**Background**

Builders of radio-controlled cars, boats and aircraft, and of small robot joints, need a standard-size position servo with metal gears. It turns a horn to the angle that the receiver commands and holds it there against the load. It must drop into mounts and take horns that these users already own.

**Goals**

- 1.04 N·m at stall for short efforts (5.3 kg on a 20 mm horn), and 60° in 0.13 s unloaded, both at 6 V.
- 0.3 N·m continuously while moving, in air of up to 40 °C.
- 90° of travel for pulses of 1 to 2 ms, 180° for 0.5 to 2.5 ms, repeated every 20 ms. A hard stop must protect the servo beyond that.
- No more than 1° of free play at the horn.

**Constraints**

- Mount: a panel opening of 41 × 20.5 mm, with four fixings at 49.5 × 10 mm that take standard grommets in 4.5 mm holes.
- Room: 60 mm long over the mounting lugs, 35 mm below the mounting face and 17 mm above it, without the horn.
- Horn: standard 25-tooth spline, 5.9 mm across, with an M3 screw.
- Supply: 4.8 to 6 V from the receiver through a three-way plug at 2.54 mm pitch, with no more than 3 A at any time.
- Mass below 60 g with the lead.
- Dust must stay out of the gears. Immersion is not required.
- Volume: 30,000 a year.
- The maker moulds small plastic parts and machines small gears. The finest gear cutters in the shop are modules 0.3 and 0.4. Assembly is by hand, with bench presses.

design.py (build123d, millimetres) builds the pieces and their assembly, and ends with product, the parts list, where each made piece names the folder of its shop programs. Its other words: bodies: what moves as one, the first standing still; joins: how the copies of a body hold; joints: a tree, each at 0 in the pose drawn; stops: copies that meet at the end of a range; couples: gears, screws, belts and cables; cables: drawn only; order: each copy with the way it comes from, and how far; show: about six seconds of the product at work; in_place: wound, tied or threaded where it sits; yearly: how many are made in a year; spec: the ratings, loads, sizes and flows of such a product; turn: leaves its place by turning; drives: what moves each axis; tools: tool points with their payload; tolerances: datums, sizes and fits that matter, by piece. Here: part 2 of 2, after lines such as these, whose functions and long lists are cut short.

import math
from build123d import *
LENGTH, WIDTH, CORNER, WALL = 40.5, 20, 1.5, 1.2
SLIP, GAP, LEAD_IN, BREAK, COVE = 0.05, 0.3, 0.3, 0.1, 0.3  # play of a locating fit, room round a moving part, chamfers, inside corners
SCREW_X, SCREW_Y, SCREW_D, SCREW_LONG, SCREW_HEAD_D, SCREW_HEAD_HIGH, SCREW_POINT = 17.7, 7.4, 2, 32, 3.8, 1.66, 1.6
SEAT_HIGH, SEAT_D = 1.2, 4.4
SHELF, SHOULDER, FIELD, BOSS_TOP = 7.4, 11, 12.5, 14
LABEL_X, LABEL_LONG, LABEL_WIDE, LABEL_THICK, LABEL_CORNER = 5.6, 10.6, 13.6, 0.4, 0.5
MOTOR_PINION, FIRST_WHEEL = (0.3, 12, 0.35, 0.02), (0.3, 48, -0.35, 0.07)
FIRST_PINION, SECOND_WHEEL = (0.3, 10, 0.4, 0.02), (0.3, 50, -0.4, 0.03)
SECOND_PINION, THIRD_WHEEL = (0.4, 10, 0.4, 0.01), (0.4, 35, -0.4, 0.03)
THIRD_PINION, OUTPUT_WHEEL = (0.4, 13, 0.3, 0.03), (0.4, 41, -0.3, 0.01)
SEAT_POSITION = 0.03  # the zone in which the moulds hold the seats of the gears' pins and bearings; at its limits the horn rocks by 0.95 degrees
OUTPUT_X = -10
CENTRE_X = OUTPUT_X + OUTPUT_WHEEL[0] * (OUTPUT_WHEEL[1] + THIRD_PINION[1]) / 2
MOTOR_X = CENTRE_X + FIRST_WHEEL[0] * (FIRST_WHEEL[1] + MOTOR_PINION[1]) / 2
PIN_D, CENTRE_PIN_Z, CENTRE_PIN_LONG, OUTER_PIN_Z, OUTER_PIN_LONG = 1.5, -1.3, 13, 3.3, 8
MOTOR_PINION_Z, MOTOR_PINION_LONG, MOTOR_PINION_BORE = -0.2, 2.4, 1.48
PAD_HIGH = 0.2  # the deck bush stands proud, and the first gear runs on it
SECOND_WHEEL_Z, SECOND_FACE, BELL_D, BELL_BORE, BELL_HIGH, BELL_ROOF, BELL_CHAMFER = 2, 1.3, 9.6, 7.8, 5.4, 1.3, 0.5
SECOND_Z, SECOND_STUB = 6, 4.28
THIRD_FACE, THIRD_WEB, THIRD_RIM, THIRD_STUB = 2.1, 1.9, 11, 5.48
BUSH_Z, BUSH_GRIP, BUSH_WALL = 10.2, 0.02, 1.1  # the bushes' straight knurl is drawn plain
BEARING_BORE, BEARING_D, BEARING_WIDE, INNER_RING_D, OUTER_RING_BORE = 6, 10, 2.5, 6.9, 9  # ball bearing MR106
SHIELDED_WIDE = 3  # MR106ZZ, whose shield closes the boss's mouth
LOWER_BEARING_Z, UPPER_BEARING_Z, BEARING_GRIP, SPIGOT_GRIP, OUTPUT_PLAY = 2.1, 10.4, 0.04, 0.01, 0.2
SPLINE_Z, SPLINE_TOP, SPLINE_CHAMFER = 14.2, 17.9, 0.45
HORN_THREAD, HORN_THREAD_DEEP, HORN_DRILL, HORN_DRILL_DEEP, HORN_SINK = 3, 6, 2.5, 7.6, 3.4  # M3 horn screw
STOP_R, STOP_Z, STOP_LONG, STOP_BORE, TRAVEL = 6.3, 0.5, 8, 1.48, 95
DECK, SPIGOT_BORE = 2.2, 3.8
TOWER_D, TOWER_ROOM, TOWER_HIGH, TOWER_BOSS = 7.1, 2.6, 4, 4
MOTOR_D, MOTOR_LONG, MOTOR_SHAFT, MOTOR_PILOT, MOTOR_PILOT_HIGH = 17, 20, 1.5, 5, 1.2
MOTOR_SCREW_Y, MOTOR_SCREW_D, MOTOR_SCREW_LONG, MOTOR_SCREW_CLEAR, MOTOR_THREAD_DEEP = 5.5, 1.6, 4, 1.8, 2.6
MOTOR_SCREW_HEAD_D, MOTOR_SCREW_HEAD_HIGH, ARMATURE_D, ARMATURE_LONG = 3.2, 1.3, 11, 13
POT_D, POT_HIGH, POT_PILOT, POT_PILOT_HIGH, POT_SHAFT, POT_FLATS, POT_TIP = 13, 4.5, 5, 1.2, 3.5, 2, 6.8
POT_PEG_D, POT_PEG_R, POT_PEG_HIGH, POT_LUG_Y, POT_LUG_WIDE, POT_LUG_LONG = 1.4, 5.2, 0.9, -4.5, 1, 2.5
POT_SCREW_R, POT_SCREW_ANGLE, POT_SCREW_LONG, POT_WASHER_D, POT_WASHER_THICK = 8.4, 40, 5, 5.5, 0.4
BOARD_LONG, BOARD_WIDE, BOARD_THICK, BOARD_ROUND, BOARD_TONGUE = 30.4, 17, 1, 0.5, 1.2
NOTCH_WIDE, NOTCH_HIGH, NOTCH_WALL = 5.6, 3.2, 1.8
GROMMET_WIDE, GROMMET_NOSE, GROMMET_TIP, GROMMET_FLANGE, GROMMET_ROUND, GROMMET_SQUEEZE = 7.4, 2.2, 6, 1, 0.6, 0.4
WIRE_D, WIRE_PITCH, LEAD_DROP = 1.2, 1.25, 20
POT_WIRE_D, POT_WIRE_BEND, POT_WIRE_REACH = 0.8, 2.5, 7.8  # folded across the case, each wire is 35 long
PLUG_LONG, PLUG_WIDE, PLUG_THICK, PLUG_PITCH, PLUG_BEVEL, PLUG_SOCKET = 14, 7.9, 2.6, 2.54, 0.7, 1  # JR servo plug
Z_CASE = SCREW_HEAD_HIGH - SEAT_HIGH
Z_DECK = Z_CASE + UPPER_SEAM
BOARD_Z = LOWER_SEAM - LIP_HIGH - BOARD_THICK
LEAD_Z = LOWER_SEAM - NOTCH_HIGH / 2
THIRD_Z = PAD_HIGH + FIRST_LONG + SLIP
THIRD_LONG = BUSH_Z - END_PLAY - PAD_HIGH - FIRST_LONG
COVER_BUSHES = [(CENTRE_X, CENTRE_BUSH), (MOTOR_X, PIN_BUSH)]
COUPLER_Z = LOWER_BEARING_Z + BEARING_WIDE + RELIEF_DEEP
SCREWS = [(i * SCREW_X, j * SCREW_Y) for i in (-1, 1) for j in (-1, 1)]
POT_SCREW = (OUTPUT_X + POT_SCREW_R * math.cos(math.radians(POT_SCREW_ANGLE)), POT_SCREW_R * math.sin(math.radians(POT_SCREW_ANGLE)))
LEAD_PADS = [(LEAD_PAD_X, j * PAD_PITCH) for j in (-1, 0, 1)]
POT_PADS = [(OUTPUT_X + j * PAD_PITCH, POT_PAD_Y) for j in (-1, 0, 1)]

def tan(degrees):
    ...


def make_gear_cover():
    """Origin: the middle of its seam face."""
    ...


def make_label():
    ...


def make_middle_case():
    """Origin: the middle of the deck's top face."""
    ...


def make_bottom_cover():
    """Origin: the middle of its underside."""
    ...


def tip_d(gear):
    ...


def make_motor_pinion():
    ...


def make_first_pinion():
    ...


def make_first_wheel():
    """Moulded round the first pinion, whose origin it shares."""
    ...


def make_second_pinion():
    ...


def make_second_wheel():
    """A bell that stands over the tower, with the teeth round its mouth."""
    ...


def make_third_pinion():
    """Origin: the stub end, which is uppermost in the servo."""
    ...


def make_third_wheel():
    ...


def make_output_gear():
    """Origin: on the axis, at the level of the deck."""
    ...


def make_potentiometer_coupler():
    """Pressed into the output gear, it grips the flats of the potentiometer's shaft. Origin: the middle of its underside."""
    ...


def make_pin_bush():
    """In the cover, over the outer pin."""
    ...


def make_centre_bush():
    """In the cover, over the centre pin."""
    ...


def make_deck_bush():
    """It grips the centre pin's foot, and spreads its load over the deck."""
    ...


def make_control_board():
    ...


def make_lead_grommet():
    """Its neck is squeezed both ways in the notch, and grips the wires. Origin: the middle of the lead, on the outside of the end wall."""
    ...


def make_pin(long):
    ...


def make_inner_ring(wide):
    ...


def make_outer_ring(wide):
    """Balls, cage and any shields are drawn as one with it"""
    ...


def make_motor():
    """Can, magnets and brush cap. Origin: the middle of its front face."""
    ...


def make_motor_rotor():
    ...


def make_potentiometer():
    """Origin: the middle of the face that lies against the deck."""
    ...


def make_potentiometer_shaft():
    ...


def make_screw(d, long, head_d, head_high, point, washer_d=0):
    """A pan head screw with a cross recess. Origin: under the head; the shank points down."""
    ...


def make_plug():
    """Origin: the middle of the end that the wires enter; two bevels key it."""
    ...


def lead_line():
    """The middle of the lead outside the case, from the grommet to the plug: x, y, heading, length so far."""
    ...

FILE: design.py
def lead_wire(j):
    """One wire of the lead, from its pad under the board through the grommet to the plug; j counts along Y from the middle one."""
    under, out, line = Z_CASE + BOARD_Z - WIRE_D / 2, Z_CASE + LEAD_Z, lead_line()
    way = [([*LEAD_PADS[j + 1], under], [-1, 0, 0]), ([-LENGTH / 2 + NOTCH_WALL + GROMMET_FLANGE, j * WIRE_PITCH, out], [-1, 0, 0])]
    for x, y, heading, gone in line:
        c, s = math.cos(math.radians(heading)), math.sin(math.radians(heading))
        done = (1 - math.cos(math.pi * min(gone / LEAD_DROP, 1))) / 2
        z, pitch = (PLUG_WIDE / 2, PLUG_PITCH) if gone == line[-1][3] else (out + (WIRE_PITCH + WIRE_D / 2 - out) * done, WIRE_PITCH)
        across, up = j * pitch * math.cos(done * math.pi / 2), j * pitch * math.sin(done * math.pi / 2)
        way.append(([x + across * s, y - across * c, z + up], [c, s, 0]))
    return [["case", at, along] for at, along in way]


def pot_wire(j):
    """One wire from a lug of the potentiometer to its pad. Unfolded, its loop lets the board lie beside the case."""
    (x, pad_y), top, bottom = POT_PADS[j + 1], Z_DECK - DECK - POT_HIGH - POT_LUG_LONG, Z_CASE + BOARD_Z + BOARD_THICK
    high, low = top - POT_WIRE_BEND, bottom + POT_WIRE_BEND
    turn_y, down, out, back = POT_WIRE_REACH - (high - low) / 2, [0, 0, -1], [0, 1, 0], [0, -1, 0]
    way = [(POT_LUG_Y, top, down), (POT_LUG_Y + POT_WIRE_BEND, high, out), (turn_y, high, out), (POT_WIRE_REACH, (high + low) / 2, down),
           (turn_y, low, back), (pad_y + POT_WIRE_BEND, low, back), (pad_y, bottom, down)]
    return [["case", [x, y, z], along] for y, z, along in way]


def on_deck(x, z, turn=0, y=0):
    return Location((x, y, Z_DECK + z), turn)


def half_pitch(gear):
    return 180 / gear[1]


FLIP = Rot(180, 0, 0)
PLUG_X, PLUG_Y, PLUG_HEADING, _ = lead_line()[-1]

if __name__ == "__main__":
    case_screw = make_screw(SCREW_D, SCREW_LONG, SCREW_HEAD_D, SCREW_HEAD_HIGH, SCREW_POINT)
    motor_screw = make_screw(MOTOR_SCREW_D, MOTOR_SCREW_LONG, MOTOR_SCREW_HEAD_D, MOTOR_SCREW_HEAD_HIGH, 2 * BREAK)
    pot_screw = make_screw(SCREW_D, POT_SCREW_LONG, SCREW_HEAD_D, SCREW_HEAD_HIGH, LEAD_IN, POT_WASHER_D)
    assembly = Compound(children=[
        on_deck(0, 0) * make_middle_case(),  # Middle case-1
        on_deck(0, 0) * make_gear_cover(),  # Gear cover-1
        Location((0, 0, Z_CASE)) * make_bottom_cover(),  # Bottom cover-1
        on_deck(LABEL_X, FIELD) * make_label(),  # Label-1
        *[Location((x, y, Z_CASE + SEAT_HIGH)) * FLIP * case_screw for x, y in SCREWS],  # Case screw
        on_deck(OUTPUT_X, 0) * make_output_gear(),  # Output gear-1
        on_deck(OUTPUT_X, COUPLER_Z) * make_potentiometer_coupler(),  # Potentiometer coupler-1
        on_deck(OUTPUT_X - STOP_R, STOP_Z) * make_pin(STOP_LONG),  # Stop pin-1
        on_deck(OUTPUT_X, LOWER_BEARING_Z) * make_inner_ring(BEARING_WIDE),  # Bearing inner ring-1
        on_deck(OUTPUT_X, LOWER_BEARING_Z) * make_outer_ring(BEARING_WIDE),  # Bearing outer ring-1
        on_deck(OUTPUT_X, UPPER_BEARING_Z) * make_inner_ring(SHIELDED_WIDE),  # Shielded bearing inner ring-1
        on_deck(OUTPUT_X, UPPER_BEARING_Z) * make_outer_ring(SHIELDED_WIDE),  # Shielded bearing outer ring-1
        on_deck(CENTRE_X, CENTRE_PIN_Z) * make_pin(CENTRE_PIN_LONG),  # Centre pin-1
        on_deck(MOTOR_X, OUTER_PIN_Z) * make_pin(OUTER_PIN_LONG),  # Outer pin-1
        on_deck(MOTOR_X, BUSH_Z) * make_pin_bush(),  # Pin bush-1
        on_deck(CENTRE_X, BUSH_Z) * make_centre_bush(),  # Centre bush-1
        on_deck(CENTRE_X, PAD_HIGH) * FLIP * make_deck_bush(),  # Deck bush-1
        on_deck(CENTRE_X, THIRD_Z + THIRD_LONG) * FLIP * make_third_pinion(),  # Third pinion-1
        on_deck(CENTRE_X, THIRD_Z + THIRD_LONG - SLIP - THIRD_FACE, half_pitch(THIRD_WHEEL)) * make_third_wheel(),  # Third wheel-1
        on_deck(MOTOR_X, SECOND_Z) * make_second_pinion(),  # Second pinion-1
        on_deck(MOTOR_X, SECOND_WHEEL_Z, half_pitch(SECOND_WHEEL)) * make_second_wheel(),  # Second wheel-1
        on_deck(CENTRE_X, PAD_HIGH) * make_first_pinion(),  # First pinion-1
        on_deck(CENTRE_X, PAD_HIGH) * make_first_wheel(),  # First wheel-1
        on_deck(MOTOR_X, MOTOR_PINION_Z, half_pitch(MOTOR_PINION)) * make_motor_pinion(),  # Motor pinion-1
        on_deck(MOTOR_X, -DECK) * make_motor(),  # Motor-1
        on_deck(MOTOR_X, -DECK) * make_motor_rotor(),  # Motor rotor-1
        *[on_deck(MOTOR_X, 0, y=j * MOTOR_SCREW_Y) * motor_screw for j in (-1, 1)],  # Motor screw
        on_deck(OUTPUT_X, -DECK) * make_potentiometer(),  # Potentiometer-1
        on_deck(OUTPUT_X, -DECK) * make_potentiometer_shaft(),  # Potentiometer shaft-1
        on_deck(POT_SCREW[0], -DECK - POT_HIGH, y=POT_SCREW[1]) * FLIP * pot_screw,  # Potentiometer screw-1
        Location((0, 0, Z_CASE + BOARD_Z)) * make_control_board(),  # Control board-1
        Location((-LENGTH / 2, 0, Z_CASE + LEAD_Z)) * make_lead_grommet(),  # Lead grommet-1
        Location((PLUG_X, PLUG_Y, PLUG_WIDE / 2), PLUG_HEADING) * Rot(-90, 0, 0) * make_plug(),  # Plug-1
    ])

ABOVE, BELOW = [0, 0, 1], [0, 0, -1]
CASE_FINISH = "#1e1c1c plastic"  # the smoke-tinted resin lets a little light through
PINION_STEEL = "case-hardening steel 16MnCr5"
MOTOR = "brushed iron-core DC motor 17 x 20, 6 V, 2.3 ohm, 7.2 mN m at 2.4 A, 17000 rpm"
POT = "servo potentiometer 13 mm, 5 kohm, 220 degrees"
BEARING, SHIELDED_BEARING = "open ball bearing MR106 6 x 10 x 2.5", "shielded ball bearing MR106ZZ 6 x 10 x 3"
TILT, SLIDE = 24, 2.75  # the first gear is lowered aslant and slid under the tower's roof


def hinge(name, x, **more):
    return {"name": name, "type": "hinge", "on": "case", "moves": name, "at": [x, 0, Z_DECK], "axis": ABOVE, **more}


def mesh(follows, drive, pinion, wheel, between):
    return {"follows": follows, "drive": drive, "ratio": -wheel[1] / pinion[1], "between": between}


def pin(kind, long):
    return {"bought": f"hardened and ground {kind} {PIN_D} x {long}", "material": "bearing steel 100Cr6", "finish": "steel"}


def placed(*seats):
    return {"features": [{"at": [x, 0, z], "position": SEAT_POSITION} for x, z in seats]}


def put(copies, way, travel):
    return {"put": copies, "from": way, "travel": travel}


product = {
    "name": "Metal gear RC servo",
    "yearly": 30000,
    "pieces": {
        "Middle case": {"folder": "middle_case", "material": "PC", "finish": CASE_FINISH},
        "Gear cover": {"folder": "gear_cover", "material": "PC", "finish": CASE_FINISH},
        "Bottom cover": {"folder": "bottom_cover", "material": "PC", "finish": CASE_FINISH},
        "Label": {"folder": "label", "material": "PET", "finish": "#7cc24a plastic"},
        "Output gear": {"folder": "output_gear", "material": "aluminium 7075-T6", "finish": "aluminium"},
        "Third pinion": {"folder": "third_pinion", "material": PINION_STEEL, "finish": "steel"},
        "Third wheel": {"folder": "third_wheel", "material": "brass C360", "finish": "brass"},
        "Second pinion": {"folder": "second_pinion", "material": PINION_STEEL, "finish": "steel"},
        "Second wheel": {"folder": "second_wheel", "material": "brass C360", "finish": "brass"},
        "First pinion": {"folder": "first_pinion", "material": PINION_STEEL, "finish": "steel"},
        "First wheel": {"folder": "first_wheel", "material": "acetal (POM)", "finish": "black plastic"},
        "Motor pinion": {"folder": "motor_pinion", "material": "brass C360", "finish": "brass"},
        "Pin bush": {"folder": "pin_bush", "material": "brass C360", "finish": "brass"},
        "Centre bush": {"folder": "centre_bush", "material": "brass C360", "finish": "brass"},
        "Deck bush": {"folder": "deck_bush", "material": "brass C360", "finish": "brass"},
        "Potentiometer coupler": {"folder": "potentiometer_coupler", "material": "acetal (POM)", "finish": "white plastic"},
        "Control board": {"folder": "control_board", "material": "FR4", "finish": "green plastic"},
        "Lead grommet": {"folder": "lead_grommet", "material": "rubber NBR", "finish": "black rubber"},
        "Case screw": {"bought": f"TAPPING {SCREW_D}x{SCREW_LONG}", "finish": "nickel"},
        "Motor screw": {"bought": f"ISO7045 M{MOTOR_SCREW_D}x{MOTOR_SCREW_LONG}", "finish": "nickel"},  # with a nylon locking patch
        "Potentiometer screw": {"bought": f"washer-head tapping screw {SCREW_D} x {POT_SCREW_LONG}", "material": "steel", "finish": "nickel",
                                "threads": [{"male": True, "d": SCREW_D, "pitch": -0.6, "from": [0, 0, 0], "to": [0, 0, -POT_SCREW_LONG]}]},
        "Centre pin": pin("h6 shaft", CENTRE_PIN_LONG),
        "Outer pin": pin("h6 shaft", OUTER_PIN_LONG),
        "Stop pin": pin("m6 dowel pin ISO 8734", STOP_LONG),
        "Bearing inner ring": {"bought": BEARING, "material": "bearing steel 100Cr6", "finish": "steel", "grams": 0.15},
        "Bearing outer ring": {"bought": BEARING, "material": "bearing steel 100Cr6", "finish": "steel", "grams": 0.4},
        "Shielded bearing inner ring": {"bought": SHIELDED_BEARING, "material": "bearing steel 100Cr6", "finish": "steel", "grams": 0.2},
        "Shielded bearing outer ring": {"bought": SHIELDED_BEARING, "material": "bearing steel 100Cr6", "finish": "steel", "grams": 0.5},
        "Motor": {"bought": MOTOR, "material": "steel", "finish": "zinc steel", "grams": 13,
                  "threads": [{"male": False, "d": MOTOR_SCREW_D, "pitch": 0.35, "from": [0, j * MOTOR_SCREW_Y, 0], "to": [0, j * MOTOR_SCREW_Y, -MOTOR_THREAD_DEEP]} for j in (-1, 1)]},
        "Motor rotor": {"bought": MOTOR, "material": "steel", "finish": "steel", "grams": 5},
        "Potentiometer": {"bought": POT, "material": "bakelite", "finish": "#7a4a28 plastic", "grams": 1.8},
        "Potentiometer shaft": {"bought": POT, "material": "brass", "finish": "brass", "grams": 0.9},
        "Plug": {"bought": "JR servo plug, 3 sockets at 2.54 mm, 6 V 3 A", "material": "PA6", "finish": "black plastic", "grams": 0.5},  # its crimped contacts aren't drawn
    },
    "bodies": {
        "case": ["Middle case-1"],
        "output": ["Output gear-1", "Stop pin-1", "Shielded bearing inner ring-1", "Bearing outer ring-1", "Potentiometer coupler-1", "Potentiometer shaft-1"],
        "third gear": ["Third pinion-1", "Third wheel-1"],
        "second gear": ["Second pinion-1", "Second wheel-1"],
        "first gear": ["First pinion-1", "First wheel-1"],
        "rotor": ["Motor rotor-1", "Motor pinion-1"],
    },
    "joins": [
        ["Label-1", "Gear cover-1", "glue"],
        ["Bearing outer ring-1", "Output gear-1", "press"],
        # The next three are push fits, which a hand parts; shoulders and the closed case keep them in place
        ["Shielded bearing outer ring-1", "Gear cover-1", "press"],
        ["Shielded bearing inner ring-1", "Output gear-1", "press"],
        ["Bearing inner ring-1", "Middle case-1", "press"],
        ["Stop pin-1", "Output gear-1", "press"],
        ["Pin bush-1", "Gear cover-1", "press"],
        ["Centre bush-1", "Gear cover-1", "press"],
        ["Deck bush-1", "Middle case-1", "press"],
        ["Centre pin-1", "Deck bush-1", "press"],
        ["Outer pin-1", "Middle case-1", "press"],
        ["Potentiometer coupler-1", "Output gear-1", "press"],
        ["Potentiometer shaft-1", "Potentiometer coupler-1", "press"],
        ["Third wheel-1", "Third pinion-1", "press"],
        ["Second wheel-1", "Second pinion-1", "press"],
        ["First wheel-1", "First pinion-1", "overmould"],
        ["Motor pinion-1", "Motor rotor-1", "press"],
        ["Control board-1", "Motor-1", "solder"],
    ],
    # The first and the third gear share the centre pin. Teeth and pins run in a grease that suits polycarbonate; it isn't drawn
    "joints": [
        hinge("output", OUTPUT_X, range=[-TRAVEL, TRAVEL]),
        hinge("third gear", CENTRE_X),
        hinge("second gear", MOTOR_X),
        hinge("first gear", CENTRE_X),
        hinge("rotor", MOTOR_X),
    ],
    "stops": [{"joint": "output", "at": side * TRAVEL, "between": ["Stop pin-1", "Middle case-1"]} for side in (-1, 1)],
    "couples": [
        mesh("third gear", "output", THIRD_PINION, OUTPUT_WHEEL, ["Third pinion-1", "Output gear-1"]),
        mesh("second gear", "third gear", SECOND_PINION, THIRD_WHEEL, ["Second pinion-1", "Third wheel-1"]),
        mesh("first gear", "second gear", FIRST_PINION, SECOND_WHEEL, ["First pinion-1", "Second wheel-1"]),
        mesh("rotor", "first gear", MOTOR_PINION, FIRST_WHEEL, ["Motor pinion-1", "First wheel-1"]),
    ],
    # Stall: 6 V over the winding and over lead and bridge (2.3 + 0.2 ohm) is 2.4 A; 7.2 mN m x 220.8 x 0.9 for each of four meshes = 1.04 N m, for 2 s from cold.
    # Rated: 0.81 A, smooth at 20 kHz, puts 2 W into the hot winding; at 39 K/W the can ends 78 K above the air. The board cuts any more back to this.
    # Holding that load takes less: after 3 s at a standstill the board gives only about 0.6 A, which spares the acetal teeth that rest on the motor's pinion.
    "drives": [{"joint": "output", "by": ["Motor-1", "Motor rotor-1"], "rated": 0.35, "peak": 1.04, "speed": 460, "brake": False}],
    "tools": [{"on": "Output gear-1", "at": [OUTPUT_X, 0, Z_DECK + SPLINE_TOP], "payload_kg": 5.3}],
    # Supply: one rail of 4.8 to 6 V from the receiver, 2.4 A at stall, by the plug and the lead's red and brown wires (0.25 mm2) to J1.
    # Logic: 3.3 V, 5 mA, from the regulator U2.
    # Command: a pulse every 20 ms (1 to 2 ms for 90 degrees, 0.5 to 2.5 ms for 180), by the orange wire to J1 and the controller U1, which aims no further than that.
    # Motor: driven by the MOSFET bridge Q1 to Q4 (20 V, over 10 A); its two tabs are soldered into the board at M1.
    # Reversal: from full speed the controller starts with 0.7 V and raises it as the motor slows, so that no more than 2.4 A flows.
    # Potentiometer: fed with 3.3 V, 0.7 mA, by three wires from RV1; its wiper is the controller's position input.
    # There is no brake, fuse or stop button: without pulses the bridge is off, and the controller cuts a stall back after 2 s.
    "cables": [
        *[{"d": WIRE_D, "finish": f"{colour} plastic", "through": lead_wire(j)} for j, colour in ((-1, "#e8801a"), (0, "#c0281e"), (1, "#5a3420"))],
        *[{"d": POT_WIRE_D, "finish": f"{colour} plastic", "through": pot_wire(j)} for j, colour in ((-1, "black"), (0, "white"), (1, "red"))],
    ],
    "order": [
        {"put": ["Middle case-1"]},
        put(["Deck bush-1", "Outer pin-1"], ABOVE, 15),
        put(["Potentiometer-1", "Potentiometer shaft-1"], BELOW, 32),  # with its three wires on
        put(["Potentiometer screw-1"], BELOW, 24),
        {"group": "motor", "steps": [{"put": ["Motor-1", "Motor rotor-1"]}, put(["Motor pinion-1"], ABOVE, 6)]},
        put(["@motor"], BELOW, 30),
        # From here to the cover the case stands upright in a nest, and all comes from above
        put(["Motor screw-1", "Motor screw-2"], ABOVE, 16),
        {"group": "first gear", "steps": [{"put": ["First pinion-1"]}, {"put": ["First wheel-1"], "in_place": "poured"}]},  # injected round the pinion in its mould
        {"put": ["@first gear"], "turn": {"at": [CENTRE_X + tip_d(FIRST_WHEEL) / 2, 0, Z_DECK + PAD_HIGH], "axis": [0, 1, 0], "angle": TILT},
         "path": [[-SLIDE, 0, SLIDE * tan(TILT)], [0, 0, 10]]},
        put(["Centre pin-1"], ABOVE, 15),  # pressed home over an anvil under the deck
        {"group": "output", "steps": [{"put": ["Output gear-1"]}, put(["Stop pin-1"], ABOVE, 17), put(["Potentiometer coupler-1"], BELOW, 8),
                                      put(["Bearing outer ring-1", "Bearing inner ring-1"], BELOW, 5)]},
        put(["@output"], ABOVE, 12),  # with the potentiometer centred and the stop pin at mid-travel
        {"group": "second gear", "steps": [{"put": ["Second wheel-1"]}, put(["Second pinion-1"], ABOVE, 5)]},
        put(["@second gear"], ABOVE, 17),
        {"group": "third gear", "steps": [{"put": ["Third pinion-1"]}, put(["Third wheel-1"], ABOVE, 5)]},
        put(["@third gear"], ABOVE, 16),
        {"group": "cover", "steps": [{"put": ["Gear cover-1"]}, put(["Shielded bearing outer ring-1", "Shielded bearing inner ring-1"], BELOW, 15), put(["Pin bush-1", "Centre bush-1"], BELOW, 14)]},
        put(["@cover"], ABOVE, 20),
        # The lead and the potentiometer's wires are soldered to the board while it lies beside the case; then it goes onto the motor's tabs
        put(["Control board-1"], BELOW, 8),
        put(["Lead grommet-1"], BELOW, 8),
        # Before the case is shut, a jig turns the output to 0 and 90 degrees and stores neutral and travel in U1, through the pad TP1
        put(["Bottom cover-1"], BELOW, 8),
        put([f"Case screw-{k + 1}" for k in range(len(SCREWS))], BELOW, SCREW_LONG + 3),
        put(["Label-1"], ABOVE, 8),
        put(["Plug-1"], ABOVE, 5),
    ],
    "tolerances": {
        "Gear cover": placed((OUTPUT_X, UPPER_BEARING_Z + SHIELDED_WIDE / 2), *[(x, BUSH_Z + long / 2) for x, (_, long) in COVER_BUSHES]),
        "Middle case": placed((OUTPUT_X + BEARING_BORE / 2, LOWER_BEARING_Z + BEARING_WIDE / 2), (CENTRE_X, CENTRE_PIN_Z / 2), (MOTOR_X, TOWER_HIGH), (MOTOR_X, MOTOR_PILOT_HIGH / 2 - DECK)),
    },
    "show": [
        {"move": {"output": 45}, "seconds": 0.8},
        {"move": {"output": -45}, "seconds": 1.2},
        {"move": {"output": 90}, "seconds": 1.4},
        {"move": {"output": -90}, "seconds": 1.6},
        {"move": {"output": 0}, "seconds": 1},
    ],
    "spec": {
        "grams": 51,
        "volts": 6,
        "watts": 14.4,  # at stall
        "mates": [["Output gear-1", f"M{HORN_THREAD}"]],
        "loads": [{"joint": "output", "newton_metres": 1.04}, {"on": "Output gear-1", "newtons": 52, "way": [0, 1, 0], "at": [OUTPUT_X, 0, Z_DECK + SPLINE_TOP]}],
    },
}
